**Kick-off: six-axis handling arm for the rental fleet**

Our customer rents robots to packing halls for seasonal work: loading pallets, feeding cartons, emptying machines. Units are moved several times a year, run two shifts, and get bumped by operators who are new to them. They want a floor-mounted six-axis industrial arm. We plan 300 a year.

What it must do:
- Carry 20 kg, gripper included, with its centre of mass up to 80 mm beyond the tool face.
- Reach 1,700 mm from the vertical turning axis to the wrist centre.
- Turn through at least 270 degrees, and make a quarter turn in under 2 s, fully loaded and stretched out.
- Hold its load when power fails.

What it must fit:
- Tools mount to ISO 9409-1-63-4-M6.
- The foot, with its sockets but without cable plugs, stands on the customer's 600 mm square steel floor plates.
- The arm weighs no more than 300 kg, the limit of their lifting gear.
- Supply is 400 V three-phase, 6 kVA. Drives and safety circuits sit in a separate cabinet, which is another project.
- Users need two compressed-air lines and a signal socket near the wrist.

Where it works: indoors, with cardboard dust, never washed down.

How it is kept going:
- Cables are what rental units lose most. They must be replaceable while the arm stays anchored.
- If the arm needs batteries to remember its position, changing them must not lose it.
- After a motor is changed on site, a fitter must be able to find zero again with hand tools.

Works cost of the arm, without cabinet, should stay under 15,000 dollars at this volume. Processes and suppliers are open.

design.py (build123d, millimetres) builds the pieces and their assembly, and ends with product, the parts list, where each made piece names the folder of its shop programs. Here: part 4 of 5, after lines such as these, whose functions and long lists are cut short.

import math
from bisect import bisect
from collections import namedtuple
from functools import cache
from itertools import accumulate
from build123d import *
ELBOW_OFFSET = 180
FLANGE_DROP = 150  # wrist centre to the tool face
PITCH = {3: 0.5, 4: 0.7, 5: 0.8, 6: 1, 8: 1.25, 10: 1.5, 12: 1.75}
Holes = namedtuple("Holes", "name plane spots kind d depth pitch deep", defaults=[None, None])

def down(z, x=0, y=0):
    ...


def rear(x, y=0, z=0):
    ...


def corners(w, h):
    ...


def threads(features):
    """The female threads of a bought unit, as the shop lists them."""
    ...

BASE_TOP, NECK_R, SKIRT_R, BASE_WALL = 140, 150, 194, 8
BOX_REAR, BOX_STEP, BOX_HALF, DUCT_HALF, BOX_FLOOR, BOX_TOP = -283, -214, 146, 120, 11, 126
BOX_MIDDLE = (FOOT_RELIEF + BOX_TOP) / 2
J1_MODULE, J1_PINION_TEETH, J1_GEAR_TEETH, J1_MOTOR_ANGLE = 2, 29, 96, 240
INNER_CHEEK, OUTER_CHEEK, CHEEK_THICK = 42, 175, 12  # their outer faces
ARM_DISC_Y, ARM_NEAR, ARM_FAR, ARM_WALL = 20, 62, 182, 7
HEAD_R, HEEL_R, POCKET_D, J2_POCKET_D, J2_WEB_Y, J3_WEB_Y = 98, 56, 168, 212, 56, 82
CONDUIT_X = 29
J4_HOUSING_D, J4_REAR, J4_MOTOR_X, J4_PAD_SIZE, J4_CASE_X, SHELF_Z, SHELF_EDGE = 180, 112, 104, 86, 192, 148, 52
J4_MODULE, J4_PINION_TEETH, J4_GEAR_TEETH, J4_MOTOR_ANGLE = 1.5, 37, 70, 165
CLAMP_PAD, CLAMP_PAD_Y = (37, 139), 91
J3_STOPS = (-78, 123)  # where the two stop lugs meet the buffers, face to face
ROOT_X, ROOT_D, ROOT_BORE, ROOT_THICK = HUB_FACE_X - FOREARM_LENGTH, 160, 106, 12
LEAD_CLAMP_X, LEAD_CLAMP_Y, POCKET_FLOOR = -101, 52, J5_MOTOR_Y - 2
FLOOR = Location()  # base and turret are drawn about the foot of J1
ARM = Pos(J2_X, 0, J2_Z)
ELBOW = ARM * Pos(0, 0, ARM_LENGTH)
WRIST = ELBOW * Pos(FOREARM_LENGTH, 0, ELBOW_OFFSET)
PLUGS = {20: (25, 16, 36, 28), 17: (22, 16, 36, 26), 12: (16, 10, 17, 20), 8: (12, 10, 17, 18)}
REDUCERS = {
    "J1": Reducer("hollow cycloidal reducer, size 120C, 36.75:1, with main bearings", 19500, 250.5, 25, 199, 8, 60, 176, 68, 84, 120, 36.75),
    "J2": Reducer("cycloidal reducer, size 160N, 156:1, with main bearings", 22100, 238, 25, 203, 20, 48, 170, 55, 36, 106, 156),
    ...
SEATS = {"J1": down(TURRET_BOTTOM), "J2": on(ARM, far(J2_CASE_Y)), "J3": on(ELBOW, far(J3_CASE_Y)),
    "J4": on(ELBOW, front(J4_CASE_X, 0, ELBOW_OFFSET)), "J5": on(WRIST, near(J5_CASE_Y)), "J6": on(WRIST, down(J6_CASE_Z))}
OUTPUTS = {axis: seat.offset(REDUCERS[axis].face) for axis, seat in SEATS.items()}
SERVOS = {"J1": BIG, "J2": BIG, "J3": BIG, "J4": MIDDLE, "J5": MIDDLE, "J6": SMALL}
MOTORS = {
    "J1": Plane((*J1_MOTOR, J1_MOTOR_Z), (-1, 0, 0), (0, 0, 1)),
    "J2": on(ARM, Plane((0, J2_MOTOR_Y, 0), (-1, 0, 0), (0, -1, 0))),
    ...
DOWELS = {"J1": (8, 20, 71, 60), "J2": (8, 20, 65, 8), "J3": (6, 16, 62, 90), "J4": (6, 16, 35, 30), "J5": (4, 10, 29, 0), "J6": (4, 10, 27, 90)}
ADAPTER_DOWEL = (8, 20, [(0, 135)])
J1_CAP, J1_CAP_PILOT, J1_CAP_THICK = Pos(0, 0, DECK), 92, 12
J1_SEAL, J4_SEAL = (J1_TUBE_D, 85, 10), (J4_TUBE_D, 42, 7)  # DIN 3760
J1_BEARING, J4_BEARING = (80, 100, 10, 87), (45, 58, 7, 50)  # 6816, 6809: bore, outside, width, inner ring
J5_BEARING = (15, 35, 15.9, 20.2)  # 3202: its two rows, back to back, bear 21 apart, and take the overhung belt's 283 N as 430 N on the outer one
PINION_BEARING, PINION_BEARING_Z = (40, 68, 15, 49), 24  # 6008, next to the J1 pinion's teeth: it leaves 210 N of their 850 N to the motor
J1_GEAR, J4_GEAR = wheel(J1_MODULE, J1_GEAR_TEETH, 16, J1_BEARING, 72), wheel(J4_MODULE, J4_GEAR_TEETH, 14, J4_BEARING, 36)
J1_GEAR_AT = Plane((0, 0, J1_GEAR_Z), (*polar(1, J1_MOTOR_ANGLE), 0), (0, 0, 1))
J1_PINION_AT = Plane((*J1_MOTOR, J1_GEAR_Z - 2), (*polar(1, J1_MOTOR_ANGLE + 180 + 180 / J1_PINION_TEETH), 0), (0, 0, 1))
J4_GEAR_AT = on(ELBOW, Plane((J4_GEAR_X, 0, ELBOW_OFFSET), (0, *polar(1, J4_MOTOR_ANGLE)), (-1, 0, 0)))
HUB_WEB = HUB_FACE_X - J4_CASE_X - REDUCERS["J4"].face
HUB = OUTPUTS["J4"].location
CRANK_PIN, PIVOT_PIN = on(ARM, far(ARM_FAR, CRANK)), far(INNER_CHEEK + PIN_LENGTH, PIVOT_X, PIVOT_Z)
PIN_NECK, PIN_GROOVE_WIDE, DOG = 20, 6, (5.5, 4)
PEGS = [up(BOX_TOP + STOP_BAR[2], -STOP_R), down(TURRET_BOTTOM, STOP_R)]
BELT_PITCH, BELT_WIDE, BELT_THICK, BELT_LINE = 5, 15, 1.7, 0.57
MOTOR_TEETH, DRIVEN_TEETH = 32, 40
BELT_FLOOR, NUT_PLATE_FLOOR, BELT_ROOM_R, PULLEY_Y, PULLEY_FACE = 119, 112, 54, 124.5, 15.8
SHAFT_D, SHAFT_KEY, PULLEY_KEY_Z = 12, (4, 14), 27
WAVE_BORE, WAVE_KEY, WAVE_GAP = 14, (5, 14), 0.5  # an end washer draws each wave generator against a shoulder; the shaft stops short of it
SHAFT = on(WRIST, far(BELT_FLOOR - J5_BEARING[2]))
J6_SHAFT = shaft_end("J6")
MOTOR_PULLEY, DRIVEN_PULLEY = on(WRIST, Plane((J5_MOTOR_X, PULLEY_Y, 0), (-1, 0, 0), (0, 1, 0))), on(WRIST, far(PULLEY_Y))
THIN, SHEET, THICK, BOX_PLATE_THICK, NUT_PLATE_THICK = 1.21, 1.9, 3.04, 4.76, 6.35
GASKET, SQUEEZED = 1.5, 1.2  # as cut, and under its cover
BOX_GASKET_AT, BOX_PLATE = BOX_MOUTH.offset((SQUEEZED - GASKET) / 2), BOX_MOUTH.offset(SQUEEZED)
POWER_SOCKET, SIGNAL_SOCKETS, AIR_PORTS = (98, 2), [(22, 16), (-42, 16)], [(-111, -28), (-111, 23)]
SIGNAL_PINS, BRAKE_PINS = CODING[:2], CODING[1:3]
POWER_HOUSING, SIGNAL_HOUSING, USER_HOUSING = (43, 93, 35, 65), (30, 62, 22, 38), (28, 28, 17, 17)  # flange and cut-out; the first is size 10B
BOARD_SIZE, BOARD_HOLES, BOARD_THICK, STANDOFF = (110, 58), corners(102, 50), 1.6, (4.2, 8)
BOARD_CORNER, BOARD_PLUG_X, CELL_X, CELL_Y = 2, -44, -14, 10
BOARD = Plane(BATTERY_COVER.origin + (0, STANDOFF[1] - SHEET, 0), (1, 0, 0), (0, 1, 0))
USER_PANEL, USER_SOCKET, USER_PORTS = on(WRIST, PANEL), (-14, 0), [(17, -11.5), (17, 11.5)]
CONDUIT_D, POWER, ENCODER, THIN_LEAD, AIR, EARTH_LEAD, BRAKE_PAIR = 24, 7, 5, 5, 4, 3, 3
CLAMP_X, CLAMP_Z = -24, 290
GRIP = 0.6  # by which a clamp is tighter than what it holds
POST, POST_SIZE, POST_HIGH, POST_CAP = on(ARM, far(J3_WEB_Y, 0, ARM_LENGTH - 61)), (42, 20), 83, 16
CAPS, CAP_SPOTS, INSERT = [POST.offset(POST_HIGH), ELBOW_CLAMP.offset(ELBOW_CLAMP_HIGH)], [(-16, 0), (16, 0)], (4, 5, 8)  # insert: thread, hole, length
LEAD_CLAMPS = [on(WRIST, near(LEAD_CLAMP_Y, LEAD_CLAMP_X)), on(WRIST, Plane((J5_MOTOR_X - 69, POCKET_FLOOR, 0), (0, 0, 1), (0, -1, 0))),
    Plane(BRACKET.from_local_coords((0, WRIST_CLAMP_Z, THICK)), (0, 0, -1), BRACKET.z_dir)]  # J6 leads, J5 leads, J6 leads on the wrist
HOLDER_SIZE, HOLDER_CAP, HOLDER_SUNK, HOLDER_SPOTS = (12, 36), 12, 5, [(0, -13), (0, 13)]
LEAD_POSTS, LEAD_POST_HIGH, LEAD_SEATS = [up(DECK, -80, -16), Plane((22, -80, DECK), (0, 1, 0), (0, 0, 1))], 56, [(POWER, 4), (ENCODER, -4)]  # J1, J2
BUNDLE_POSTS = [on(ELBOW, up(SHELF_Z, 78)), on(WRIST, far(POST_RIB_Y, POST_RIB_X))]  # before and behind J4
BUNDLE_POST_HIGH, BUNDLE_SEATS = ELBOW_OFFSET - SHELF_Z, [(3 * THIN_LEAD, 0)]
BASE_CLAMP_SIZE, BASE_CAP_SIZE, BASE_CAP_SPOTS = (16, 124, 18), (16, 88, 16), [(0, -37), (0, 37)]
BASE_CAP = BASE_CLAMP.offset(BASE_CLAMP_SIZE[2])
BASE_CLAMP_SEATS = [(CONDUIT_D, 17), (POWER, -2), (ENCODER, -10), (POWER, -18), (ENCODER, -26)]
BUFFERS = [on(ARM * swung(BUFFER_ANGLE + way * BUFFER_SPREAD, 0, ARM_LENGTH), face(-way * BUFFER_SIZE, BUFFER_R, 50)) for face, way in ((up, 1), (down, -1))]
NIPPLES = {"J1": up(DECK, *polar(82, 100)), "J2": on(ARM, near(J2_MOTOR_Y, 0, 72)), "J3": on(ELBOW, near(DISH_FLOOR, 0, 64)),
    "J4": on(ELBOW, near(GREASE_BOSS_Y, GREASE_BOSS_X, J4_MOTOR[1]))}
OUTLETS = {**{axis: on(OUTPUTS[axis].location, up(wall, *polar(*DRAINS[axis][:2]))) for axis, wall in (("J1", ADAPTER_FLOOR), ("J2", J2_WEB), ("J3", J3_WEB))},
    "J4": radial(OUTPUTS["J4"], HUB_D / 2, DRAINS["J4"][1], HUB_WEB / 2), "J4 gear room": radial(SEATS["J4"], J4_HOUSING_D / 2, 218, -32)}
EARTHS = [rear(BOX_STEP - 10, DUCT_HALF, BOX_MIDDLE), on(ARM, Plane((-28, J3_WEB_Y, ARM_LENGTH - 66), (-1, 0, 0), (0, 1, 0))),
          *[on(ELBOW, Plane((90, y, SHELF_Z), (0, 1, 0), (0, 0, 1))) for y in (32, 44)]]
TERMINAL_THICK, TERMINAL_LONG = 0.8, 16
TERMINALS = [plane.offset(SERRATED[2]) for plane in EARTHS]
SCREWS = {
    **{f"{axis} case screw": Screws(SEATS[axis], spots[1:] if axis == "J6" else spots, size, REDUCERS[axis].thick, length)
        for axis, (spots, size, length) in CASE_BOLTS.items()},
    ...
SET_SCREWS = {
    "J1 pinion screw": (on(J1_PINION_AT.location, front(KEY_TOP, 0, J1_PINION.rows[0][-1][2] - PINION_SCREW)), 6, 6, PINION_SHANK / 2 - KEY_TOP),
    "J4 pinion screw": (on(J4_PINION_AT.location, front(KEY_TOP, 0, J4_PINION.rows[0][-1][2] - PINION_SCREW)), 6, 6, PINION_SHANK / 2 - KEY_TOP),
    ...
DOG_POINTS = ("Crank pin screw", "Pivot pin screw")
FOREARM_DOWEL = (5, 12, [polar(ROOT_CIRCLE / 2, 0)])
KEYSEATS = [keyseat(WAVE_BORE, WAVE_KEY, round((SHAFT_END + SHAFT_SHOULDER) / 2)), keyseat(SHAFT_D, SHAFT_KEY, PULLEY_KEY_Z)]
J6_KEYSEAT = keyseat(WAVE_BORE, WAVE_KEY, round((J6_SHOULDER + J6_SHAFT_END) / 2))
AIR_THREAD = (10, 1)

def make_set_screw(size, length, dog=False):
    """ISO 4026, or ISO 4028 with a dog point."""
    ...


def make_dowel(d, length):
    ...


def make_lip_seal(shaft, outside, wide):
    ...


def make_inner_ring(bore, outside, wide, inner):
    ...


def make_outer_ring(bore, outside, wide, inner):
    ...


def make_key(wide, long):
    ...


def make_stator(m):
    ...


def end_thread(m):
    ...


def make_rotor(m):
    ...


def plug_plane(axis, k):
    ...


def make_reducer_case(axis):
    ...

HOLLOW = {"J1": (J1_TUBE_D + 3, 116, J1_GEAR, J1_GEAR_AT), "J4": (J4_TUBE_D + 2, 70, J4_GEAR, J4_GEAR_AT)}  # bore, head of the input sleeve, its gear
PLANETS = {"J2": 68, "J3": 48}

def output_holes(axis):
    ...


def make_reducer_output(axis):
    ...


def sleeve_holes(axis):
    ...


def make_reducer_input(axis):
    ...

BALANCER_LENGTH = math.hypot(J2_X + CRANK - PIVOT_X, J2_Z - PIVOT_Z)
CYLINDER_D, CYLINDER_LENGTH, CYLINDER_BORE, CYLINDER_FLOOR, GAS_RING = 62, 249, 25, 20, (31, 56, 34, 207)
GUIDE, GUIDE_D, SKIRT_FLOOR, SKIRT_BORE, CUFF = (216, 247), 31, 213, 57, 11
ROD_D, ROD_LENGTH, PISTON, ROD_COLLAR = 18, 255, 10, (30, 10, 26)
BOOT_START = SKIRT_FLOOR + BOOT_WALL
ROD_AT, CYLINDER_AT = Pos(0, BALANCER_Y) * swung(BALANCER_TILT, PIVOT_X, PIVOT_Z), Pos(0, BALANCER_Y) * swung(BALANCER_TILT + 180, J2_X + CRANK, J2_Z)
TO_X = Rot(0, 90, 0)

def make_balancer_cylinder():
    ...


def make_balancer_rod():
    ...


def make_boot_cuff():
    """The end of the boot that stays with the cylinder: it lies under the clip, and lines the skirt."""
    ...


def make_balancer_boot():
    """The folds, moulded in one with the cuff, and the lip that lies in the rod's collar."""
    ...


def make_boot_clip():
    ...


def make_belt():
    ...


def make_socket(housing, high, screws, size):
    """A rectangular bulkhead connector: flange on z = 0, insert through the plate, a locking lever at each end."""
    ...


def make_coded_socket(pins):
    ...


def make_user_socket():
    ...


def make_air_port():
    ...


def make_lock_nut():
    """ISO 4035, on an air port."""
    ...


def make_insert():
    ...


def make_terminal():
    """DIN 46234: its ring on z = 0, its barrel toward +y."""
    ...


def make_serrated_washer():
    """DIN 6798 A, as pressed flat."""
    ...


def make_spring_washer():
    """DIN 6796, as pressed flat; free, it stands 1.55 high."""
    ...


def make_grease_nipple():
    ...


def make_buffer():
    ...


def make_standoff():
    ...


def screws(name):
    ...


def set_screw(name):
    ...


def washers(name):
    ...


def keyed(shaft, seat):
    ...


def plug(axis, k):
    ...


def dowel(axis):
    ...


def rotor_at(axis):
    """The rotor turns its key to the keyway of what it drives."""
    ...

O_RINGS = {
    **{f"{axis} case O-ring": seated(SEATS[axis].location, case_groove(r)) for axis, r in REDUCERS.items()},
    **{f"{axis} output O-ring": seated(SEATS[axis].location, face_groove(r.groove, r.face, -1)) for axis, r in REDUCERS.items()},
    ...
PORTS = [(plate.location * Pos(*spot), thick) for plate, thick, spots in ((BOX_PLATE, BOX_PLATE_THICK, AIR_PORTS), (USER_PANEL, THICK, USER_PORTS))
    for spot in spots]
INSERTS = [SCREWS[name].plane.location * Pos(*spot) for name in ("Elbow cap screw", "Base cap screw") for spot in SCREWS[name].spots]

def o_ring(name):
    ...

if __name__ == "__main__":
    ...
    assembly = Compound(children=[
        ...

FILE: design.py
        plug("J3", 1),  # J3 encoder plug-1
        o_ring("J3 case O-ring"),  # J3 case O-ring-1
        o_ring("J3 output O-ring"),  # J3 output O-ring-1
        o_ring("J3 motor O-ring"),  # J3 motor O-ring-1
        dowel("J3"),  # J3 dowel-1
        MOTORS["J4"].location * make_stator(SERVOS["J4"]),  # J4 motor-1
        rotor_at("J4") * make_rotor(SERVOS["J4"]),  # J4 rotor-1
        SEATS["J4"].location * make_reducer_case("J4"),  # J4 reducer case-1
        SEATS["J4"].location * make_reducer_output("J4"),  # J4 reducer output-1
        SEATS["J4"].location * make_reducer_input("J4"),  # J4 reducer input-1
        plug("J4", 0),  # J4 plug-1
        plug("J4", 1),  # J4 encoder plug-1
        o_ring("J4 case O-ring"),  # J4 case O-ring-1
        o_ring("J4 output O-ring"),  # J4 output O-ring-1
        o_ring("J4 motor O-ring"),  # J4 motor O-ring-1
        o_ring("J4 tube O-ring"),  # J4 tube O-ring-1
        dowel("J4"),  # J4 dowel-1
        MOTORS["J5"].location * make_stator(SERVOS["J5"]),  # J5 motor-1
        rotor_at("J5") * make_rotor(SERVOS["J5"]),  # J5 rotor-1
        SEATS["J5"].location * make_reducer_case("J5"),  # J5 reducer case-1
        SEATS["J5"].location * make_reducer_output("J5"),  # J5 reducer output-1
        SEATS["J5"].location * make_reducer_input("J5"),  # J5 reducer input-1
        plug("J5", 0),  # J5 plug-1
        plug("J5", 1),  # J5 encoder plug-1
        o_ring("J5 case O-ring"),  # J5 case O-ring-1
        o_ring("J5 output O-ring"),  # J5 output O-ring-1
        dowel("J5"),  # J5 dowel-1
        MOTORS["J6"].location * make_stator(SERVOS["J6"]),  # J6 motor-1
        rotor_at("J6") * make_rotor(SERVOS["J6"]),  # J6 rotor-1
        SEATS["J6"].location * make_reducer_case("J6"),  # J6 reducer case-1
        SEATS["J6"].location * make_reducer_output("J6"),  # J6 reducer output-1
        SEATS["J6"].location * make_reducer_input("J6"),  # J6 reducer input-1
        plug("J6", 0),  # J6 plug-1
        plug("J6", 1),  # J6 encoder plug-1
        o_ring("J6 case O-ring"),  # J6 case O-ring-1
        o_ring("J6 output O-ring"),  # J6 output O-ring-1
        o_ring("J6 motor O-ring"),  # J6 motor O-ring-1
        dowel("J6"),  # J6 dowel-1
        Pos(*ADAPTER_DOWEL[2][0], BASE_TOP - ADAPTER_DOWEL[1] / 2) * make_dowel(*ADAPTER_DOWEL[:2]),  # Adapter dowel-1
        HUB * Pos(*FOREARM_DOWEL[2][0], HUB_WEB - FOREARM_DOWEL[1] / 2) * make_dowel(*FOREARM_DOWEL[:2]),  # Forearm dowel-1
        J1_GEAR_AT.offset(J1_GEAR.face + 3).location * make_inner_ring(*J1_BEARING),  # J1 bearing inner ring-1
        J1_GEAR_AT.offset(J1_GEAR.face + 3).location * make_outer_ring(*J1_BEARING),  # J1 bearing outer ring-1

        J4_GEAR_AT.offset(J4_GEAR.face + 3).location * make_inner_ring(*J4_BEARING),  # J4 bearing inner ring-1
        J4_GEAR_AT.offset(J4_GEAR.face + 3).location * make_outer_ring(*J4_BEARING),  # J4 bearing outer ring-1
        SHAFT.location * make_inner_ring(*J5_BEARING),  # J5 bearing inner ring-1
        SHAFT.location * make_outer_ring(*J5_BEARING),  # J5 bearing outer ring-1
        J1_PINION_AT.offset(PINION_BEARING_Z).location * make_inner_ring(*PINION_BEARING),  # Pinion bearing inner ring-1
        J1_PINION_AT.offset(PINION_BEARING_Z).location * make_outer_ring(*PINION_BEARING),  # Pinion bearing outer ring-1
        J1_CAP * Pos(0, 0, J1_CAP_THICK - J1_SEAL[2]) * make_lip_seal(*J1_SEAL),  # J1 lip seal-1
        ELBOW * rear(J4_REAR + J4_SEAL[2], 0, ELBOW_OFFSET).location * make_lip_seal(*J4_SEAL),  # J4 lip seal-1
        keyed(SHAFT, KEYSEATS[1]) * make_key(*SHAFT_KEY),  # Key-1
        *[place * make_key(*WAVE_KEY) for place in (keyed(SHAFT, KEYSEATS[0]), keyed(J6_SHAFT, J6_KEYSEAT))],  # Wave generator key
        DRIVEN_PULLEY.offset((PULLEY_FACE - BELT_WIDE) / 2).location * make_belt(),  # Belt-1
        CYLINDER_AT * make_balancer_cylinder(),  # Balancer cylinder-1
        ROD_AT * make_balancer_rod(),  # Balancer rod-1
        CYLINDER_AT * TO_X * make_boot_cuff(),  # Boot cuff-1
        CYLINDER_AT * TO_X * Pos(0, 0, BOOT_START) * make_balancer_boot(),  # Balancer boot-1
        CYLINDER_AT * TO_X * Pos(0, 0, CYLINDER_LENGTH - CUFF + 1) * make_boot_clip(),  # Boot clip-1
        BOX_PLATE.location * Pos(*POWER_SOCKET, BOX_PLATE_THICK) * make_socket(POWER_HOUSING, 20, corners(32, 83), 4),  # Power socket-1
        BOX_PLATE.location * Pos(*SIGNAL_SOCKETS[0], BOX_PLATE_THICK) * make_coded_socket(SIGNAL_PINS),  # Signal socket-1
        BOX_PLATE.location * Pos(*SIGNAL_SOCKETS[1], BOX_PLATE_THICK) * make_coded_socket(BRAKE_PINS),  # Brake socket-1
        USER_PANEL.location * Pos(*USER_SOCKET, THICK) * make_user_socket(),  # User socket-1
        *[place * Pos(0, 0, thick) * make_air_port() for place, thick in PORTS],  # Air port
        *[place * Pos(0, 0, -5) * make_lock_nut() for place, _ in PORTS],  # Lock nut
        *[plane.location * make_serrated_washer() for plane in EARTHS],  # Serrated washer
        *[plane.location * make_terminal() for plane in TERMINALS],  # Earth terminal
        *[plane.offset(TERMINAL_THICK).location * make_spring_washer() for plane in TERMINALS],  # Spring washer
        *[place * make_insert() for place in INSERTS],  # Insert
        *[plane.location * make_grease_nipple() for plane in NIPPLES.values()],  # Grease nipple
        *[plane.location * make_set_screw(8, 8) for plane in OUTLETS.values()],  # Grease plug
        CRANK_PIN.location * make_set_screw(8, 8),  # Pin plug-1
        *[plane.location * make_buffer() for plane in BUFFERS],  # J3 buffer
        *[BOARD.location * Pos(*spot, -STANDOFF[1]) * make_standoff() for spot in BOARD_HOLES],  # Standoff
        *screws("J1 case screw"),  # J1 case screw
        *screws("J2 case screw"),  # J2 case screw
        *screws("J3 case screw"),  # J3 case screw
        *screws("J4 case screw"),  # J4 case screw
        *screws("J5 case screw"),  # J5 case screw
        *screws("J6 case screw"),  # J6 case screw
        *screws("J1 motor screw"),  # J1 motor screw
        *screws("J2 motor screw"),  # J2 motor screw
        *screws("J3 motor screw"),  # J3 motor screw
        *screws("J4 motor screw"),  # J4 motor screw
        *screws("J6 motor screw"),  # J6 motor screw
        *screws("J5 motor screw"),  # J5 motor screw
        *screws("J1 output screw"),  # J1 output screw
        *screws("J2 output screw"),  # J2 output screw
        *screws("J3 output screw"),  # J3 output screw
        *screws("J4 output screw"),  # J4 output screw
        *washers("J4 output screw"),  # J4 output washer
        *screws("J5 output screw"),  # J5 output screw
        *washers("J5 output screw"),  # J5 output washer
        *screws("J6 output screw"),  # J6 output screw
        *screws("J2 input screw"),  # J2 input screw
        *screws("J3 input screw"),  # J3 input screw
        *screws("J5 input screw"),  # J5 input screw
        *screws("J6 input screw"),  # J6 input screw
        *screws("Adapter screw"),  # Adapter screw
        *screws("J1 tube screw"),  # J1 tube screw
        *screws("J1 cap screw"),  # J1 cap screw
        *screws("J1 gear screw"),  # J1 gear screw
        *screws("J4 gear screw"),  # J4 gear screw
        *screws("J4 tube screw"),  # J4 tube screw
        *screws("Forearm screw"),  # Forearm screw
        *washers("Forearm screw"),  # Forearm washer
        *screws("Tab screw"),  # Tab screw
        *screws("Zero pin screw"),  # Zero pin screw
        *screws("Zero block screw"),  # Zero block screw
        *screws("Stop bar screw"),  # Stop bar screw
        *screws("Stop block screw"),  # Stop block screw
        *screws("Base earth screw"),  # Base earth screw
        *screws("Arm earth screw"),  # Arm earth screw
        *screws("Elbow earth screw"),  # Elbow earth screw
        *screws("Link earth screw"),  # Link earth screw
        *screws("Box screw"),  # Box screw
        *screws("Power socket screw"),  # Power socket screw
        *screws("Signal socket screw"),  # Signal socket screw
        *screws("Battery cover screw"),  # Battery cover screw
        *screws("Board screw"),  # Board screw
        *screws("Near plate screw"),  # Near plate screw
        *screws("Far plate screw"),  # Far plate screw
        *screws("Panel screw"),  # Panel screw
        *screws("User socket screw"),  # User socket screw
        *screws("Belt cover screw"),  # Belt cover screw
        *screws("Wrist cover screw"),  # Wrist cover screw
        *screws("Retainer screw"),  # Retainer screw
        *screws("Rim screw"),  # Rim screw
        *screws("Jack block screw"),  # Jack block screw
        *screws("Turret clamp screw"),  # Turret clamp screw
        *screws("Arm clamp screw"),  # Arm clamp screw
        *screws("Post screw"),  # Post screw
        *screws("Elbow clamp screw"),  # Elbow clamp screw
        *screws("Elbow cap screw"),  # Elbow cap screw
        *screws("Lead clamp screw"),  # Lead clamp screw
        *screws("Pocket clamp screw"),  # Pocket clamp screw
        *screws("Wrist clamp screw"),  # Wrist clamp screw
        *screws("Bracket screw"),  # Bracket screw
        *screws("J1 post screw"),  # J1 post screw
        *screws("J2 post screw"),  # J2 post screw
        *screws("Bundle screw"),  # Bundle screw
        *screws("Forearm post screw"),  # Forearm post screw
        *screws("Base clamp screw"),  # Base clamp screw
        *screws("Base cap screw"),  # Base cap screw
        set_screw("J1 pinion screw"),  # J1 pinion screw-1
        set_screw("J4 pinion screw"),  # J4 pinion screw-1
        set_screw("Motor pulley screw"),  # Motor pulley screw-1
        set_screw("Driven pulley screw"),  # Driven pulley screw-1
        set_screw("Crank pin screw"),  # Crank pin screw-1
        set_screw("Pivot pin screw"),  # Pivot pin screw-1
        set_screw("Jack screw"),  # Jack screw-1
    ])

    # ------------------------------------------------------------ pieces
    YELLOW, BLACK, MOTOR_BLACK = "#f0d82e paint", "#26262a paint", "#1e2421 paint"
    IRON, CAST_ALUMINIUM, ALUMINIUM = "ductile iron", "aluminium A356", "aluminium 6061-T6"
    STEEL, GEAR_STEEL, SHEET_STEEL = "steel C45", "case-hardening steel 16MnCr5", "steel DC01"
    MADE = {
        (IRON, YELLOW): ["Base", "J1 adapter", "Turret", "Lower arm"],
        (CAST_ALUMINIUM, YELLOW): ["Elbow housing", "Forearm", "Wrist body"],
        (ALUMINIUM, YELLOW): ["J1 seal cap", "J4 hub", "Zero tab", "Belt cover"],
        (ALUMINIUM, "aluminium"): ["Motor pulley", "Driven pulley", "Jack block"],
        (STEEL, "blackened steel"): ["J1 cable tube", "J4 cable tube", "Tool flange", "Stop bar", "Stop block", "Zero pin", "Zero block",
            "J5 input shaft", "J6 input shaft"],
        ("alloy steel 42CrMo4", "blackened steel"): ["Stop peg"],
        (SHEET_STEEL, "zinc steel"): ["End washer"],
        ("alloy steel 42CrMo4", YELLOW): ["Crank pin", "Pivot pin"],
        (GEAR_STEEL, "steel"): ["J1 centre gear", "J1 pinion", "J4 centre gear", "J4 pinion"],
        (SHEET_STEEL, BLACK): ["Connector plate", "Battery cover", "Arm plate", "User panel", "Wrist cover", "Wrist bracket"],
        ("mild steel S235", "zinc steel"): ["Nut plate", "Bearing retainer", "Pulley rim"],
        ("rubber NBR", "black rubber"): ["Box gasket", "Belt gasket"],
        ("PA12", "black plastic"): ["Turret clamp", "Arm clamp", "Conduit post", "Elbow clamp", "Conduit cap", "Lead clamp", "Lead post", "Lead cap",
            "Bundle post", "Bundle cap", "Base clamp", "Base cap", "J1 liner", "J4 liner"],
        ("FR4", "green"): ["Battery board"],
    }
    pieces = {name: {"folder": name.lower().replace(" ", "_"), "material": material, "finish": finish} for (material, finish), names in MADE.items()
        for name in names}
    ON_WASHERS = ("J4 output", "Forearm", "J5 output")
    # sprayed with the arm
    PAINTED = {"Adapter screw", "J1 cap screw", "J2 output screw", "J3 output screw", "Forearm screw", "J5 case screw", "J6 case screw", "Tab screw"}
    for name, s in SCREWS.items():
        pieces[name] = {"bought": f"{'ISO7380' if s.button else 'ISO4762'} M{s.size}x{s.length}",
            "finish": "#d8bf28 paint" if name in PAINTED else "blackened steel"}
    for name, (_, mean, cord) in O_RINGS.items():
        pieces[name] = {"bought": f"ORING {round(mean - cord, 1):g}x{cord}", "material": "rubber NBR"}
    for axis, (d, length, *_) in {**DOWELS, "Forearm": FOREARM_DOWEL, "Adapter": ADAPTER_DOWEL}.items():
        pieces[f"{axis} dowel"] = {"bought": f"ISO2338 {d}x{length}"}

    def male(d, pitch, start, end):
        return {"male": True, "d": d, "pitch": pitch, "from": start, "to": end}

    for name, (_, size, length, _) in SET_SCREWS.items():
        pieces[name] = {"bought": f"ISO4026 M{size}x{length}"} if name not in DOG_POINTS else {"bought": f"dog-point set screw ISO 4028 M{size}x{length}",
            "material": "steel", "finish": "blackened steel", "grams": length / 4, "threads": [male(size, PITCH[size], (0, 0, DOG[1] - length), (0, 0, 0))]}
    PLUG_KINDS = {20: ("motor power plug M20, 630 V 20 A", 90), 17: ("screened encoder plug M17, 7 pole, 30 V", 60),
        12: ("motor power plug M12, 630 V 8 A", 25), 8: ("screened encoder plug M8, 6 pole, 30 V", 12)}
    for axis, m in SERVOS.items():
        r, output = REDUCERS[axis], SCREWS[f"{axis} output screw"]
        unit = f"{r.name}, {r.flange:g} x {r.pilot_length + r.face}, output {len(output.spots)} x M{output.size} on {2 * math.hypot(*output.spots[0]):.0f}"
        pieces[f"{axis} motor"] = {"bought": m.name, "finish": MOTOR_BLACK, "material": "steel", "grams": 0.78 * m.grams,
            "threads": [male(thread, 1, (x + 7, 0, z), (x, 0, z)) for x, z, thread in m.sockets]}
        pieces[f"{axis} rotor"] = {"bought": m.name, "finish": "steel", "material": "steel", "grams": 0.22 * m.grams, "threads": threads([end_thread(m)])}
        for name, (*_, thread) in zip(("plug", "encoder plug"), m.sockets):
            pieces[f"{axis} {name}"] = {"bought": f"angled keyed {PLUG_KINDS[thread][0]}", "finish": "black plastic", "material": "zinc",
                "grams": PLUG_KINDS[thread][1], "threads": threads([Holes("", down(0), [(0, 0)], "tap", thread, 8, 1)])}
        input_grams = 450 if axis in PLANETS else 0.06 * r.grams
        case_grams = (0.27 if axis == "J3" else 0.36) * r.grams  # the J3 reducer has the slimmest case
        pieces[f"{axis} reducer case"] = {"bought": unit, "finish": YELLOW if axis in ("J1", "J5", "J6") else "steel", "material": "steel",
            "grams": case_grams}
        pieces[f"{axis} reducer output"] = {"bought": unit, "finish": "steel", "material": "steel", "grams": r.grams - case_grams - input_grams,
            "threads": threads(output_holes(axis))}
        pieces[f"{axis} reducer input"] = {"bought": unit, "finish": "steel", "material": "steel", "grams": input_grams,
            "threads": threads(sleeve_holes(axis)) if axis in HOLLOW else []}
    for part in ("inner", "outer"):
        pieces[f"J1 bearing {part} ring"] = {"bought": "ball bearing 6816, 80 x 100 x 10", "finish": "steel", "material": "steel", "grams": 75}
        pieces[f"J4 bearing {part} ring"] = {"bought": "ball bearing 6809, 45 x 58 x 7", "finish": "steel", "material": "steel", "grams": 20}
        pieces[f"J5 bearing {part} ring"] = {"bought": "sealed double-row angular-contact ball bearing 3202-2RS, 15 x 35 x 15.9", "finish": "steel",
            "material": "steel", "grams": 20 if part == "inner" else 46}
        pieces[f"Pinion bearing {part} ring"] = {"bought": "ball bearing 6008, 40 x 68 x 15", "finish": "steel", "material": "steel", "grams": 95}
    # It is pinned in empty, and charged afterwards.
    GAS_SPRING = "twin-tube nitrogen gas spring balancer, 3 kN, 186 mm stroke, 275 mm closed, with PTFE-bushed eyes, charging valve and boot"
    pieces.update({
        "J1 lip seal": {"bought": "shaft seal DIN 3760 A 65 x 85 x 10", "material": "rubber FKM", "finish": "black rubber", "grams": 35},
        "J4 lip seal": {"bought": "shaft seal DIN 3760 A 30 x 42 x 7", "material": "rubber FKM", "finish": "black rubber", "grams": 9},
        "Key": {"bought": "parallel key DIN 6885 A 4 x 4 x 14", "material": "steel", "finish": "steel", "grams": 2},
        "Wave generator key": {"bought": "parallel key DIN 6885 A 5 x 5 x 14", "material": "steel", "finish": "steel", "grams": 3},
        **{f"{joint} washer": {"bought": f"ISO7089 M{SCREWS[f'{joint} screw'].size}"} for joint in ON_WASHERS},  # 300 HV
        "Serrated washer": {"bought": "serrated lock washer DIN 6798 A 5.3, zinc plated", "material": "spring steel", "finish": "zinc steel", "grams": 0.3},
        "Spring washer": {"bought": "conical spring washer DIN 6796 5, zinc plated", "material": "spring steel", "finish": "zinc steel", "grams": 0.7},
        "Belt": {"bought": "toothed belt HTD 530-5M-15", "material": "rubber", "finish": "black rubber", "grams": 30},
        "Balancer cylinder": {"bought": GAS_SPRING, "material": "steel", "finish": BLACK, "grams": 2200},
        "Balancer rod": {"bought": GAS_SPRING, "material": "steel", "finish": "blackened steel", "grams": 850},
        **{name: {"bought": GAS_SPRING, "material": "rubber NBR", "finish": "black rubber", "grams": grams}
            for name, grams in (("Boot cuff", 10), ("Balancer boot", 55))},
        "Boot clip": {"bought": "worm-drive hose clip 50 to 70 mm", "material": "stainless steel", "finish": "stainless steel", "grams": 25},
        "Power socket": {"bought": "bulkhead connector size 10B, 18 poles and earth, 500 V 16 A, with locking levers", "material": "aluminium",
            "finish": "#b9bcc0 paint", "grams": 190},
        **{name: {"bought": f"bulkhead connector 25 pole, 50 V 5 A, with locking levers{kind}", "material": "aluminium", "finish": "#b9bcc0 paint",
            "grams": 70} for name, kind in (("Signal socket", ", screen clamp and guide pins, coding A"), ("Brake socket", " and guide pins, coding B"))},
        "User socket": {"bought": "square-flange circular socket 8 pole, 50 V 3 A", "material": "aluminium", "finish": "aluminium", "grams": 25},
        "Air port": {"bought": "push-in bulkhead fitting M10x1, 4 mm tube", "material": "brass", "finish": "nickel", "grams": 20,
            "threads": [male(*AIR_THREAD, (0, 0, -12), (0, 0, 0))]},
        "Grease nipple": {"bought": "grease nipple DIN 71412 A M8x1", "material": "steel", "finish": "#d8bf28 paint", "grams": 4,
            "threads": [male(8, 1, (0, 0, -5.5), (0, 0, 0))]},
        **{name: {"bought": "taper plug DIN 906 M8x1", "material": "steel", "finish": finish, "grams": 2, "threads": [male(8, 1, (0, 0, -8), (0, 0, 0))]}
            for name, finish in (("Grease plug", "#d8bf28 paint"), ("Pin plug", YELLOW))},
        "Lock nut": {"bought": "ISO4035 M10x1"},
        "Insert": {"bought": "INSERT M4x8"},
        "Earth terminal": {"bought": "ring terminal DIN 46234 5-2.5", "material": "copper", "finish": "tin", "grams": 1},
        "J3 buffer": {"bought": "polyurethane buffer 20 x 20 with M6 stud", "material": "TPU", "finish": "#8be02a plastic", "grams": 12,
            "threads": [male(6, 1, (0, 0, -10), (0, 0, 0))]},
        "Standoff": {"bought": "STANDOFF M3x8"},
    })
    pieces["Forearm washer"]["finish"] = pieces["Forearm screw"]["finish"]  # sprayed with them
    COUNTS = {**{name: len(s.spots) for name, s in SCREWS.items()}, **{f"{joint} washer": len(SCREWS[f"{joint} screw"].spots) for joint in ON_WASHERS},
        "Arm plate": 2, "Standoff": 4, "J3 buffer": 2, "Lead post": 2, "Lead cap": 2}

    def earth_point(k):
        return [f"{name}-{k}" for name in ("Serrated washer", "Earth terminal", "Spring washer")]

    def copies(*names):
        """Every copy of each piece named; a name with its number is that copy alone."""
        return [copy for name in names for copy in ([name] if name not in pieces else [f"{name}-{k + 1}" for k in range(COUNTS.get(name, 1))])]

    def drive_on(axis):
        """What a drive leaves on the link that carries its motor."""
        return [f"{axis} {part}" for part in ("motor", "motor screw", "plug", "encoder plug", "reducer case", "case screw", "case O-ring",
            "motor O-ring") if f"{axis} {part}" in pieces]

    def driven_by(axis):
        return [f"{axis} {part}" for part in ("reducer output", "output screw", "output washer", "output O-ring", "dowel")
            if f"{axis} {part}" in pieces]

    bodies = {
        "base": copies("Base"),
        "turret": copies("Turret", *drive_on("J1"), *drive_on("J2"), "J1 seal cap", "J1 cap screw", "J1 cap O-ring", "J1 lip seal",
            "J1 bearing outer ring", "Pinion bearing outer ring", "Stop peg-2", "Stop block", "Stop block screw", "Pivot pin", "Pivot pin screw",
            "Turret clamp", "Turret clamp screw", "Grease nipple-1", "Grease nipple-2", "Lead post", "Lead cap", "J1 post screw", "J2 post screw"),
        "lower arm": copies("Lower arm", *driven_by("J2"), *driven_by("J3"), "Crank pin", "Crank pin screw", "Arm plate", "Near plate screw",
            "Far plate screw", "J3 buffer", "Arm clamp", "Arm clamp screw", "Conduit post", "Conduit cap-1", "Post screw", *earth_point(2),
            "Arm earth screw", "Pin plug", "Grease plug-2", "Grease plug-3"),
        "elbow": copies("Elbow housing", *drive_on("J3"), *drive_on("J4"), "J4 bearing outer ring", "J4 lip seal", "Zero pin", "Zero pin screw",
            "Bundle post-1", "Bundle cap-1", "Bundle screw", "Grease nipple-3", "Grease nipple-4", "Grease plug-5", "Elbow clamp", "Elbow clamp screw",
            "Insert-1", "Insert-2", "Conduit cap-2", "Elbow cap screw", *earth_point(3), *earth_point(4), "Elbow earth screw", "Link earth screw"),
        "forearm": copies("Forearm", "Forearm screw", "Forearm washer", "Forearm dowel", "J4 hub", "Zero tab", "Tab screw", "J4 cable tube", "J4 tube screw",
            "J4 tube O-ring", *driven_by("J4"), *drive_on("J5"), "Nut plate", "Jack block", "Jack block screw", "Jack screw", "J5 bearing outer ring",
            "Bearing retainer", "Retainer screw", "J4 liner", "Grease plug-4", "Bundle post-2", "Bundle cap-2", "Forearm post screw",
            "Belt", "Belt gasket", "Belt cover", "Belt cover screw", "User panel", "Panel screw", "User socket", "User socket screw",
            "Air port-3", "Air port-4", "Lock nut-3", "Lock nut-4", "Lead clamp-1", "Lead clamp-2", "Lead clamp screw", "Pocket clamp screw"),
        "wrist": copies("Wrist body", *driven_by("J5"), *drive_on("J6"), "Wrist cover", "Wrist cover screw", "Zero block", "Zero block screw",
            "Wrist bracket", "Bracket screw", "Lead clamp-3", "Wrist clamp screw"),
        "flange": copies("Tool flange", *driven_by("J6")),
        "J1 centre gear": copies("J1 centre gear", "J1 reducer input", "J1 gear screw", "J1 bearing inner ring"),
        "J1 rotor": copies("J1 rotor", "J1 pinion", "J1 pinion screw", "Pinion bearing inner ring"),
        "J2 rotor": copies("J2 rotor", "J2 reducer input", "J2 input screw"),
        "J3 rotor": copies("J3 rotor", "J3 reducer input", "J3 input screw"),
        "J4 centre gear": copies("J4 centre gear", "J4 reducer input", "J4 gear screw", "J4 bearing inner ring"),
        "J4 rotor": copies("J4 rotor", "J4 pinion", "J4 pinion screw"),
        "J5 input": copies("J5 input shaft", "J5 reducer input", "Key", "J5 bearing inner ring", "Driven pulley", "Driven pulley screw",
            "Wave generator key-1", "End washer-1", "J5 input screw"),
        "J5 rotor": copies("J5 rotor", "Motor pulley", "Motor pulley screw", "Pulley rim", "Rim screw"),
        "J6 rotor": copies("J6 rotor", "J6 input shaft", "Wave generator key-2", "J6 reducer input", "End washer-2", "J6 input screw"),
        "balancer rod": copies("Balancer rod", "Balancer boot"),
        "balancer cylinder": copies("Balancer cylinder", "Boot cuff", "Boot clip"),
    }

    # ------------------------------------------------------------ motion
    X, Y, Z = Vector(1, 0, 0), Vector(0, 1, 0), Vector(0, 0, 1)
    WRIST_DOWN = 90
    # With the rated load the controller holds J1 to 3 rad/s2, J2 to 4, J3 to 5, J4 and J5 to 10 and J6 to 20. All six together, in the worst pose and
    # with the load's centre 100 mm out, tilt the main bearings of J1 and J4 by 2,580 and 660 N m (allowed: 3,920 and 686). Where several axes run
    # near full speed at once, its model of the arm slows the move to stay within these. An emergency stop brakes twice as hard: 3,770 and 1,050 N m
    # (allowed for that: 7,840 and 1,372).
    AXES = {  # on, moves, direction, range, degrees a second, the reducer's rated and peak torque
        "J1": ("base", "turret", Z, (-155, 155), 110, 1176, 2940),
        "J2": ("turret", "lower arm", Y, (-65, 140), 140, 1600, 4000),
        "J3": ("lower arm", "elbow", -Y, (J3_STOPS[0] + 3, J3_STOPS[1] - 3), 134, 784, 1960),
        "J4": ("elbow", "forearm", X, (-180, 180), 273, 98, 245),
        "J5": ("forearm", "wrist", Y, (-115 - WRIST_DOWN, 115 - WRIST_DOWN), 240, 153, 395),
        "J6": ("wrist", "flange", -Z, (-360, 360), 375, 82, 178),
    }
    FIRST_STAGE = {"J1": J1_GEAR_TEETH / J1_PINION_TEETH, "J4": J4_GEAR_TEETH / J4_PINION_TEETH, "J5": DRIVEN_TEETH / MOTOR_TEETH}
    EFFICIENCY, OVERLOAD = {"J1": 0.85, "J2": 0.85, "J3": 0.85, "J4": 0.8, "J5": 0.7, "J6": 0.7}, 3
    INPUTS = {"J1": "J1 centre gear", "J2": "J2 rotor", "J3": "J3 rotor", "J4": "J4 centre gear", "J5": "J5 input", "J6": "J6 rotor"}
    joints, couples, drives = [], [], []
    for axis, (parent, child, way, span, speed, rated, peak) in AXES.items():
        carrier = child if axis in ("J1", "J3") else parent
        torque = SERVOS[axis].torque * REDUCERS[axis].ratio * FIRST_STAGE.get(axis, 1) * EFFICIENCY[axis]
        joints.append({"name": axis, "type": "hinge", "on": parent, "moves": child, "at": OUTPUTS[axis].origin, "axis": way, "range": span})
        joints.append({"name": INPUTS[axis], "type": "hinge", "on": carrier, "moves": INPUTS[axis], "at": SEATS[axis].origin, "axis": way})
        if axis in FIRST_STAGE:
            joints.append({"name": f"{axis} rotor", "type": "hinge", "on": carrier, "moves": f"{axis} rotor", "at": MOTORS[axis].origin, "axis": way})
        couples.append({"follows": INPUTS[axis], "drive": axis, "ratio": REDUCERS[axis].ratio * (1 if axis in ("J2", "J4") else -1),
            "between": copies(f"{axis} reducer input", f"{axis} reducer output"), "unit": True})
        drives.append({"joint": axis, "by": copies(f"{axis} motor", f"{axis} rotor"), "rated": round(min(torque, rated)),
            "peak": round(min(OVERLOAD * torque, peak)), "speed": speed, "brake": True})
    couples += [{"follows": f"{axis} rotor", "drive": f"{axis} centre gear", "ratio": -FIRST_STAGE[axis],
        "between": copies(f"{axis} pinion", f"{axis} centre gear")} for axis in HOLLOW]
    couples.append({"follows": "J5 rotor", "drive": "J5 input", "between": copies("Motor pulley", "Driven pulley"), "belt": "Belt-1"})
    ROD = Plane(ROD_AT)
    joints += [
        {"name": "balancer swing", "type": "hinge", "on": "turret", "moves": "balancer rod", "at": ROD.origin, "axis": Y, "range": (-20, 20)},
        {"name": "balancer stroke", "type": "slide", "on": "balancer rod", "moves": "balancer cylinder", "at": ROD.origin + ROD.x_dir * ROD_LENGTH,
            "axis": ROD.x_dir,
         "range": (ROD_LENGTH + CYLINDER_FLOOR - BALANCER_LENGTH, ROD_LENGTH - PISTON + GUIDE[0] - BALANCER_LENGTH)},
    ]

    # ------------------------------------------------------------ order of assembly
    def put(names, way=None, travel=40):
        step = {"put": [name if name.startswith("@") else copy for name in ([names] if isinstance(names, str) else names) for copy in copies(name)]}
        return step if way is None else {**step, "from": getattr(way, "z_dir", way), "travel": travel}

    def screw_in(name):
        if name in SET_SCREWS:
            return put(name, SET_SCREWS[name][0], SET_SCREWS[name][3] + 5)
        return put(name, SCREWS[name].plane, SCREWS[name].length + SCREWS[name].sunk + 5)

    def led_in(names, *moves):
        """Along several straight moves, listed from its place outward."""
        return {**put(names), "path": list(moves)}

    def fit(name, screw, travel=40):
        return [put(name, SCREWS[screw].plane, travel), screw_in(screw)]

    def aside(name, steps, way, travel):
        return [{"group": name, "steps": steps}, put("@" + name, way, travel)]

    def reducer(axis, *more):
        """The unit with its seals and dowel, set into its seat and screwed down."""
        seat = SEATS[axis]
        parts = ("case", "output", "input") if axis in HOLLOW else ("case", "output")
        steps = [put([f"{axis} reducer {part}" for part in parts]), put(f"{axis} case O-ring", -seat.z_dir, 40),
            put(f"{axis} output O-ring", seat, 10), put(f"{axis} dowel", seat, 20), *more]
        return [*aside(f"{axis} reducer", steps, seat, 120), screw_in(f"{axis} case screw")]

    def centre_gear(axis):
        at = HOLLOW[axis][3]
        return [*fit(f"{axis} centre gear", f"{axis} gear screw"), put([f"{axis} bearing inner ring", f"{axis} bearing outer ring"], at, 20)]

    def motor(axis):
        at, back_way = MOTORS[axis], -MOTORS[axis].z_dir
        steps = [put([f"{axis} motor", f"{axis} rotor"])]
        if axis == "J1":
            pressed = [put("J1 pinion"), put(["Pinion bearing inner ring", "Pinion bearing outer ring"], at, 80)]
            steps += [*aside("pinion", pressed, back_way, 60), screw_in("J1 pinion screw")]
        elif axis == "J4":
            steps += [put("J4 pinion", back_way, 60), screw_in("J4 pinion screw")]
        elif axis in PLANETS:
            steps += fit(f"{axis} reducer input", f"{axis} input screw", 60)
        servo = aside(f"{axis} servo", steps, at, 130) if steps[1:] else [put([f"{axis} motor", f"{axis} rotor"], at, 130)]
        return [put(f"{axis} motor O-ring", at, 130), *servo, screw_in(f"{axis} motor screw"), put([f"{axis} plug", f"{axis} encoder plug"], at.x_dir, 12)]

    def wave_generator(axis, number):
        return [put(f"{axis} reducer input", SEATS[axis]), *fit(f"End washer-{number}", f"{axis} input screw")]

    def nipple(axis):
        return put(f"Grease nipple-{list(NIPPLES).index(axis) + 1}", NIPPLES[axis], 15)

    def drain_plug(axis):
        return put(f"Grease plug-{list(OUTLETS).index(axis) + 1}", OUTLETS[axis], 15)

    def cable_tube(axis):
        flange = SCREWS[f"{axis} tube screw"].plane
        return [*aside(f"{axis} tube", [put(f"{axis} cable tube"), put(f"{axis} tube O-ring", -flange.z_dir, 160)], flange, 170),
            screw_in(f"{axis} tube screw"), put(f"{axis} liner", Z if axis == "J1" else X, 180)]

    def earth(k, link, travel):
        return [*[put(name, EARTHS[k - 1], travel) for name in earth_point(k)], screw_in(f"{link} earth screw")]

    def round_the_forearm(name, lift):
        """Lifted off the flange, and then up or down, clear of the forearm."""
        return [led_in(copies(name)[:8], X * lift, Z * 170), led_in(copies(name)[8:], X * lift, Z * -170)]

    def air_ports(plate, *numbers):
        return [put([f"Air port-{k}" for k in numbers], plate, 20), put([f"Lock nut-{k}" for k in numbers], -plate.z_dir, 15)]

    order = [
        put("Base"), *fit("Stop bar", "Stop bar screw"), put("Stop peg-1", PEGS[0], 60), put("Adapter dowel", Z, 20),
        *earth(1, "Base", 80),
        *aside("adapter", [put("J1 adapter"), drain_plug("J1"), *cable_tube("J1")], Z, 80), screw_in("Adapter screw"),
        *aside("turret", [put("Turret"), put("Stop peg-2", PEGS[1], 60), *reducer("J1", *centre_gear("J1"))], Z, 170), screw_in("J1 output screw"),
        {"group": "seal cap", "steps": [put("J1 seal cap"), put("J1 lip seal", Z, 20), put("J1 cap O-ring", -Z, 20)]},
        led_in("@seal cap", Z * 32, Y * 90, X * 380), put("J1 cap screw", Z, 330), nipple("J1"),
        put("Lead post", Z, 20), put("Lead cap", Z, 20), screw_in("J1 post screw"), screw_in("J2 post screw"), *motor("J1"),
        *reducer("J2"), nipple("J2"), *motor("J2"), *fit("Stop block", "Stop block screw", 160),
        put("Lower arm", Y, 120), put("J2 output screw", Y, 190), drain_plug("J2"),
        {"group": "balancer", "steps": [put(["Balancer cylinder", "Balancer rod", "Boot cuff", "Balancer boot"]), put("Boot clip", -ROD.x_dir, 260)]},
        led_in("@balancer", Z * -60, ROD.x_dir * -560),
        put("Crank pin", Y, 140), screw_in("Crank pin screw"), put("Pin plug", Y, 15), put("Pivot pin", Y, 140), screw_in("Pivot pin screw"),
        *[put(f"J3 buffer-{k + 1}", face, 20) for k, face in enumerate(BUFFERS)],
        *aside("elbow", [put("Elbow housing"), *reducer("J3"), nipple("J3"), *motor("J3"), put("J4 lip seal", -X, 20),
            *reducer("J4", *centre_gear("J4")), *motor("J4"), nipple("J4"), drain_plug("J4 gear room"), *fit("Zero pin", "Zero pin screw")], -Y, 150),
        screw_in("J3 output screw"), drain_plug("J3"),
        *aside("hub", [put("J4 hub"), *fit("Zero tab", "Tab screw"), put("Forearm dowel", X, 20), drain_plug("J4")], X, 60),
        *fit("J4 output washer", "J4 output screw", 10), *cable_tube("J4"), put("Bundle post-1", Z, 130), *fit("Bundle cap-1", "Bundle screw", 100),
        *earth(3, "Elbow", 130), *earth(4, "Link", 130),
        put("Forearm", X, 40), *round_the_forearm("Forearm washer", 8), *round_the_forearm("Forearm screw", 28),
        put("Bundle post-2", Y, 200), *fit("Bundle cap-2", "Forearm post screw", 160),
        *aside("input shaft", [put("J5 input shaft"), put("Wave generator key-1", X, 10), put(["J5 bearing inner ring", "J5 bearing outer ring"], Y, 40),
            put("Key", X, 10)], Y, 70), *fit("Bearing retainer", "Retainer screw"), *wave_generator("J5", 1), *reducer("J5"),
        *fit("Lead clamp-2", "Pocket clamp screw", 200),
        put("Driven pulley", Y), screw_in("Driven pulley screw"),
        put("Nut plate", Y), put(["J5 motor", "J5 rotor"], -Y, 220), screw_in("J5 motor screw"), put(["J5 plug", "J5 encoder plug"], -X, 10),
        *aside("jack", [put("Jack block"), screw_in("Jack screw")], Y, 40), screw_in("Jack block screw"),
        put("Motor pulley", Y), screw_in("Motor pulley screw"), put("Belt", Y), *fit("Pulley rim", "Rim screw"), put("Belt gasket", Y),
        *fit("Belt cover", "Belt cover screw"),
        *aside("user panel", [put("User panel"), *fit("User socket", "User socket screw"), *air_ports(USER_PANEL, 3, 4)], USER_PANEL, 40),
        screw_in("Panel screw"),
        *fit("Lead clamp-1", "Lead clamp screw"),
        put("Wrist body", -Y, 140), *fit("J5 output washer", "J5 output screw", 20), *fit("Wrist cover", "Wrist cover screw", 120), *motor("J6"),
        *aside("J6 shaft", [put("J6 input shaft"), put("Wave generator key-2", -X, 10)], -Z, 70), *wave_generator("J6", 2), *reducer("J6"),
        *fit("Zero block", "Zero block screw"), *fit("Tool flange", "J6 output screw"),
        *fit("Wrist bracket", "Bracket screw"), *fit("Lead clamp-3", "Wrist clamp screw"),
        *fit("Turret clamp", "Turret clamp screw"), *fit("Arm clamp", "Arm clamp screw"), *earth(2, "Arm", 120),
        put("Conduit post", Y, 120), *fit("Conduit cap-1", "Post screw"),
        *aside("elbow clamp", [put("Elbow clamp"), put(["Insert-1", "Insert-2"], Z, 15)], Y, 40), screw_in("Elbow clamp screw"), *fit("Conduit cap-2", "Elbow cap screw"),
        *fit("Arm plate-1", "Near plate screw"), *fit("Arm plate-2", "Far plate screw"),
        {"group": "base clamp", "steps": [put("Base clamp"), put(["Insert-3", "Insert-4"], Z, 15), *fit("Base cap", "Base cap screw")]},
        led_in("@base clamp", X * -10, Z * 12, X * -130), screw_in("Base clamp screw"),

        put("Box gasket", -X), *aside("connectors", [put("Connector plate"), *fit("Power socket", "Power socket screw"),
            *fit(["Signal socket", "Brake socket"], "Signal socket screw"), *air_ports(BOX_PLATE, 1, 2)], -X, 40), screw_in("Box screw"),
        *aside("battery", [put("Battery cover"), put("Standoff", -Y, 15), *fit("Battery board", "Board screw")], -Y, 60), screw_in("Battery cover screw"),
    ]

    # ------------------------------------------------------------ harness
    def route(body, link, *points):
        """Points (place, direction) of a cable on one link, in that link's coordinates."""
        return [[body, Plane(link).from_local_coords(p), Vector(way).normalized()] for p, way in points]

    def from_plug(body, axis, k):
        plane, (_, _, elbow, spout) = plug_plane(axis, k), PLUGS[SERVOS[axis].sockets[k][2]]
        return [[body, plane.from_local_coords((spout, 0, elbow)), plane.x_dir]]

    def backward(points):
        return [[body, p, -way] for body, p, way in points[::-1]]

    def to_box(y, z, deep=16):
        return route("base", FLOOR, ((BOX_REAR - SQUEEZED - BOX_PLATE_THICK + deep, y, z), -X))

    def arch_to_box(start, y, z):
        """From y = start at the base's clamp, with slack, so that the connector plate can be drawn off and lifted clear of the clamp's screws."""
        drift = (y - start) / 120
        return route("base", FLOOR, *[((x, start + (y - start) * share, z + rise), (dx, drift, dz))
            for x, share, rise, dx, dz in ((-217, 0.3, 12, 0, 1), (-235, 0.55, 38, -1, 0), (-253, 0.8, 20, 0, -1))]) + to_box(y, z)

    def held(body, holder, y, z, way=1, half=HOLDER_SIZE[0] / 2 + 1):
        """Through a clamp, along its x."""
        return [[body, holder.from_local_coords((way * x, y, z)), way * holder.x_dir] for x in (-half, half)]

    def in_base_clamp(k):
        return held("base", BASE_CAP, BASE_CLAMP_SEATS[k][1], 0, -1, BASE_CLAMP_SIZE[0] / 2 + 1)

    def down_j1(post, k, x, y):
        """Through a post on the deck, down the J1 tube at x, y, and along the duct through the base clamp."""
        return (held("turret", LEAD_POSTS[post], LEAD_SEATS[k][1], LEAD_POST_HIGH) + route("turret", FLOOR, ((x, y, 264), -Z))
            + route("base", FLOOR, ((x, y, 86), -Z)) + in_base_clamp(1 + 2 * post + k))

    def out_of_conduit(y, z, *points):
        """From the conduit's lower end, at y, z from its middle."""
        return [["base", conduit[0][1] + Vector(0, y, z), -X]] + route("base", FLOOR, *points)

    def into_conduit(x, z):
        """Into the conduit's upper end, at x, z from its middle."""
        return [["elbow", conduit[-1][1] + Vector(x, 0, z), Y]]

    def from_terminal(body, plane):
        return [[body, plane.from_local_coords((0, TERMINAL_LONG, 2.4)), plane.y_dir]]

    def over_j3(inset):
        """From the post, over the arm's rim and through the elbow's clamp, so far inside the conduit's middle."""
        return (route("lower arm", ARM, *[((0, J3_WEB_Y + POST_HIGH - inset, z), Z) for z in (622, 652)])
            + route("elbow", ELBOW, ((6, ARM_FAR + 19 - inset, 86), Z)) + route("elbow", CAPS[1].location, *[((0, y, -inset), -Y) for y in (12, -12)]))

    def along_forearm(y, z):
        """From the conduit, drawn together in the elbow's post, through the J4 tube at y, z from its axis, and drawn together in the forearm's post."""
        return (backward(into_conduit(0.6 * y, 0.6 * z)) + route("elbow", ELBOW, ((CLAMP_PAD[0] + 0.7 * y, 36, ELBOW_OFFSET + 0.7 * z), -Y))
            + held("elbow", BUNDLE_POSTS[0], y * 2 / 3, BUNDLE_POST_HIGH + z * 2 / 3)
            + route("elbow", ELBOW, ((J4_REAR, y, ELBOW_OFFSET + z), X)) + route("forearm", WRIST, ((ROOT_X + 20, y, z), X))
            + held("forearm", BUNDLE_POSTS[1], -z * 2 / 3, BUNDLE_POST_HIGH + y * 2 / 3))

    HELD, THIN_HELD = (CONDUIT_D - GRIP) / 2, (THIN_LEAD - GRIP) / 2
    # On the turret the conduit dips under the balancer, whose clip comes down to z = 307.
    conduit = (backward(in_base_clamp(0)) + route("base", FLOOR, ((-72, 15, 20), X), ((0, 13, 92), Z))
               + route("turret", FLOOR, ((0, 13, 254), Z), ((-24, 54, 296), (-0.6, 0.8, 0)), ((CLAMP_X - 34, 116, CLAMP_Z - 4), (-0.1, 1, 0)),
                   ((CLAMP_X + 24, OUTER_CHEEK + HELD, CLAMP_Z), X), ((CLAMP_X + 58, OUTER_CHEEK + HELD, CLAMP_Z), X))
               + route("lower arm", ARM, ((CONDUIT_X, ARM_FAR + 19, 30), Z), ((CONDUIT_X, ARM_FAR + HELD, 130), Z),
                   ((CONDUIT_X, ARM_FAR + HELD, 152), Z), ((CONDUIT_X, 140, 260), Z), ((10, 140, 520), Z)) + over_j3(0))
    (POWER_Y, _), (SIGNAL_Y, _), (BRAKE_Y, SIGNAL_Z) = POWER_SOCKET, *[(y, BOX_MIDDLE - z) for y, z in SIGNAL_SOCKETS]
    CONDUIT_Y = BASE_CLAMP_SEATS[0][1]
    jackets = [  # the brake pairs of J1 and J2 run inside their power leads as far as the connector box, and go on alone to the brake socket
        from_plug("turret", "J1", 0) + route("turret", FLOOR, ((-172, -104, 345), -Z), ((-140, -46, 304), (0.7, 1, -0.2))) + down_j1(0, 0, -19, -2)
        + route("base", FLOOR, ((-226, 40, 26), Y)),
        from_plug("turret", "J2", 0) + route("turret", FLOOR, ((44, -150, 350), (-0.5, 1, -1.1))) + down_j1(1, 0, 2, -20)
        + route("base", FLOOR, ((-234, 36, 20), Y)),
    ]
    leads = [
        (POWER, jackets[0] + route("base", FLOOR, ((-232, 96, 52), (-0.1, 0.2, 1))) + to_box(POWER_Y - 8, 78)),
        (ENCODER, from_plug("turret", "J1", 1) + route("turret", FLOOR, ((-136, -74, 436), -Z), ((-126, -38, 336), (0.3, 0.4, -1)))
            + down_j1(0, 1, -15, -14) + arch_to_box(BASE_CLAMP_SEATS[2][1], SIGNAL_Y + 4, SIGNAL_Z - 8)),
        (POWER, jackets[1] + route("base", FLOOR, ((-242, 90, 42), (-0.1, 0.3, 1))) + to_box(POWER_Y - 8, 66)),
        (ENCODER, from_plug("turret", "J2", 1) + route("turret", FLOOR, ((92, -204, 378), (-0.6, 1, -0.8)), ((50, -140, 318), (-0.6, 1, -0.7)))
            + down_j1(1, 1, 16, -12) + arch_to_box(BASE_CLAMP_SEATS[4][1], SIGNAL_Y - 4, SIGNAL_Z - 8)),
        *[(BRAKE_PAIR, jacket + route("base", FLOOR, ((-244, 58, 56), Z), ((-252, 14, 94 - 6 * k), (0, -1, -0.2)))
            + to_box(BRAKE_Y + 4 - 8 * k, SIGNAL_Z + 13)) for k, jacket in enumerate(jackets)],
        # out of the conduit: the motor phases in their braid, the four encoder cables, the brake pairs with the user lines, and the air lines
        (9, out_of_conduit(5, -2, ((-232, 64, 26), (-0.3, 1, 0)), ((-242, 106, 60), (-0.1, 0.2, 1))) + to_box(POWER_Y + 8, 92)),
        *[(ENCODER, out_of_conduit(y / 2 - 1, 4 + z / 2) + arch_to_box(CONDUIT_Y + y, SIGNAL_Y + y, SIGNAL_Z + 4 + 0.8 * z)) for y, z in corners(10, 10)],
        (THIN_LEAD, out_of_conduit(-6, 1) + arch_to_box(CONDUIT_Y - 6, BRAKE_Y, SIGNAL_Z)),
        *[(AIR, out_of_conduit(-4 + 4 * k, -4 - 2 * k, ((-218, -30, 22 + 6 * k), (0, -1, 0.3 * k)),
            ((-236, -104 + 20 * k, 44 + 24 * k), (-0.3 - k, -0.3 - k, 1 - k))) + to_box(y, BOX_MIDDLE - z, 12)) for k, (y, z) in enumerate(AIR_PORTS)],
        # the battery board's lead has a loop, so that the cover can be laid down while the cells are changed
        (THIN_LEAD, route("base", FLOOR, ((BOARD_PLUG_X, BOARD.origin.Y + BOARD_THICK, 46), Y), ((-4, -142, 40), (1, 0.3, 0)), ((64, -100, 36), Y),
            ((10, -64, 40), -X), ((-180, -72, 40), -X), ((-226, -44, 68), (-0.3, 1, 0.3)), ((-246, 8, 56), (-0.4, 0.6, -1)))
            + to_box(SIGNAL_Y, SIGNAL_Z - 14)),
        (POWER, from_plug("elbow", "J3", 0) + route("elbow", ELBOW, ((88, -152, 92), (-0.6, 0.5, 1)), ((46, -86, SHELF_Z + 6), (-0.1, 1, 0.1)),
            ((42, 10, SHELF_Z + 6), Y)) + into_conduit(2, -5)),
        (ENCODER, from_plug("elbow", "J3", 1) + route("elbow", ELBOW, ((56, -176, 104), (-0.3, 1, 0.9)), ((35, -86, SHELF_Z + 6), (0, 1, 0.1)),
            ((32, 10, SHELF_Z + 6), Y)) + into_conduit(-4, -4)),
        (THIN_LEAD, from_plug("elbow", "J4", 0) + route("elbow", ELBOW, ((36, 4, 242), Y), ((40, 36, 206), (0, 0.6, -1))) + into_conduit(3, 6)),
        (THIN_LEAD, from_plug("elbow", "J4", 1) + route("elbow", ELBOW, ((12, 4, 240), (0.4, 1, 0)), ((28, 36, 206), (0.2, 0.6, -1))) + into_conduit(-3, 6)),
        # the J5 leads pass their clamp on the pocket's floor, and arch over to the plugs
        *[(THIN_LEAD, along_forearm(3.8 - 7.6 * k, 6.5) + route("forearm", WRIST, ((-262 + 6 * k, 22, -14), (0.4, 1, -0.5)), ((-247 + 6 * k, 78, -28), Y))
            + held("forearm", LEAD_CLAMPS[1], 3 - 6 * k, THIN_HELD)
            + route("forearm", WRIST, ((-247 + 6 * k, 78, 29), (0, -1, 0.3)), ((-240 + 4 * k, 52 - 26 * k, 38 + 6 * k), -Y))
            + backward(from_plug("forearm", "J5", k))) for k in (0, 1)],
        # between the forearm's clamp and the wrist's, the J6 leads bow out before the motor and come in along J5, which twists them more than it bends them
        *[(THIN_LEAD, along_forearm(3.8 - 7.6 * k, -6.5) + route("forearm", WRIST, ((-250, 6 - 7 * k, -32), (1, 0.6, -0.6)), ((-205, 28 - 7 * k, -46), X),
            ((-160, 28 - 7 * k, -47), X), ((-130, 34 - 4 * k, -28 + 3 * k), (0.3, 0.4, 1)),
            *[((LEAD_CLAMP_X + dx, LEAD_CLAMP_Y - THIN_HELD, 6 * k - 3), X) for dx in (-7, 6)],
            ((-79, 33, 6 * k - 3), -Y), ((-90, -42, 6 * k - 3), (0.1, -1, 0)))
           + route("wrist", WRIST, ((6 * k - 3, -56, 6), (0, 1, -0.2))) + held("wrist", LEAD_CLAMPS[2], 6 * k - 3, THIN_HELD)
           + route("wrist", WRIST, *loop) + backward(from_plug("wrist", "J6", k)))
            for k, loop in enumerate(([((-24, -44, -52), (-1, 0, -0.2)), ((-50, -18, -48), (-0.2, 1, 0.6))],
                [((-22, -57, -71), (-1, -0.1, -0.2)), ((-54, -42, -44), (-0.1, 0.3, 1)), ((-52, -30, 0), (0, 0.3, 1))]))],
        *[(d, along_forearm(y, 0) + route("forearm", WRIST, ((-274 - y, 14, -spot[1] / 2), Y))
            + [["forearm", USER_PANEL.from_local_coords((*spot, THICK - 12)), USER_PANEL.z_dir]])
            for d, y, spot in ((THIN_LEAD, 7.5, USER_SOCKET), (AIR, 0, USER_PORTS[0]), (AIR, -7.5, USER_PORTS[1]))],
    ]
    earths = [
        from_terminal("base", TERMINALS[0]) + route("base", FLOOR, ((-232, 96, 18), -Y), ((-246, 76, 26), -X), ((-258, 92, 33), Y)) + to_box(108, 33),
        from_terminal("lower arm", TERMINALS[1]) + route("lower arm", ARM, ((-28, 100, 666), Y), ((-28, 118, 648), -Z), ((-28, 126, 622), -Z))
        + over_j3(CONDUIT_D / 2 + EARTH_LEAD / 2 - GRIP / 2) + route("elbow", ELBOW, ((CLAMP_PAD[0] + 2, 60, SHELF_Z + 16), -Y))
        + backward(from_terminal("elbow", TERMINALS[3])),
        from_terminal("elbow", TERMINALS[2]) + route("elbow", ELBOW, ((50, 48, SHELF_Z + 17), (-0.3, 1, 0.4))) + into_conduit(7, -2),
    ]

    product = {
        "name": "Six-axis handling robot, 20 kg, 1,700 mm",
        "yearly": 300,
        "pieces": pieces,
        "bodies": bodies,
        # Dowels (m6) and shaft seals are made over size, and drawn at their nominal one; stand-offs are clinched, and the knurled inserts go in hot
        "joins": [
            *[[f"{axis} dowel-1", f"{axis} reducer output-1", "press"] for axis in DOWELS], ["Forearm dowel-1", "J4 hub-1", "press"],
            ["Adapter dowel-1", "Base-1", "press"], ["Stop peg-1", "Base-1", "press"], ["Stop peg-2", "Turret-1", "press"],
            *[[f"{axis} bearing inner ring-1", f"{axis} centre gear-1", "press"] for axis in HOLLOW],
            ["J5 bearing inner ring-1", "J5 input shaft-1", "press"], ["Pinion bearing inner ring-1", "J1 pinion-1", "press"],
            *[[f"{axis} liner-1", f"{axis} cable tube-1", "snap"] for axis in HOLLOW],
            ["J1 lip seal-1", "J1 seal cap-1", "press"], ["J4 lip seal-1", "Elbow housing-1", "press"], ["Boot clip-1", "Boot cuff-1", "clamp"],
            *[[standoff, "Battery cover-1", "press"] for standoff in copies("Standoff")],
            *[[f"Insert-{k + 1}", clamp, "press"] for k, clamp in enumerate(["Elbow clamp-1"] * 2 + ["Base clamp-1"] * 2)],
        ],
        "joints": joints,
        "loops": [{"between": ["balancer cylinder", "lower arm"], "at": CYLINDER_AT.position, "axis": Y}],
        "couples": couples,
        "drives": drives,
        "tools": [{"on": "Tool flange-1", "at": (WRIST * Pos(0, 0, -FLANGE_DROP)).position, "payload_kg": 20}],
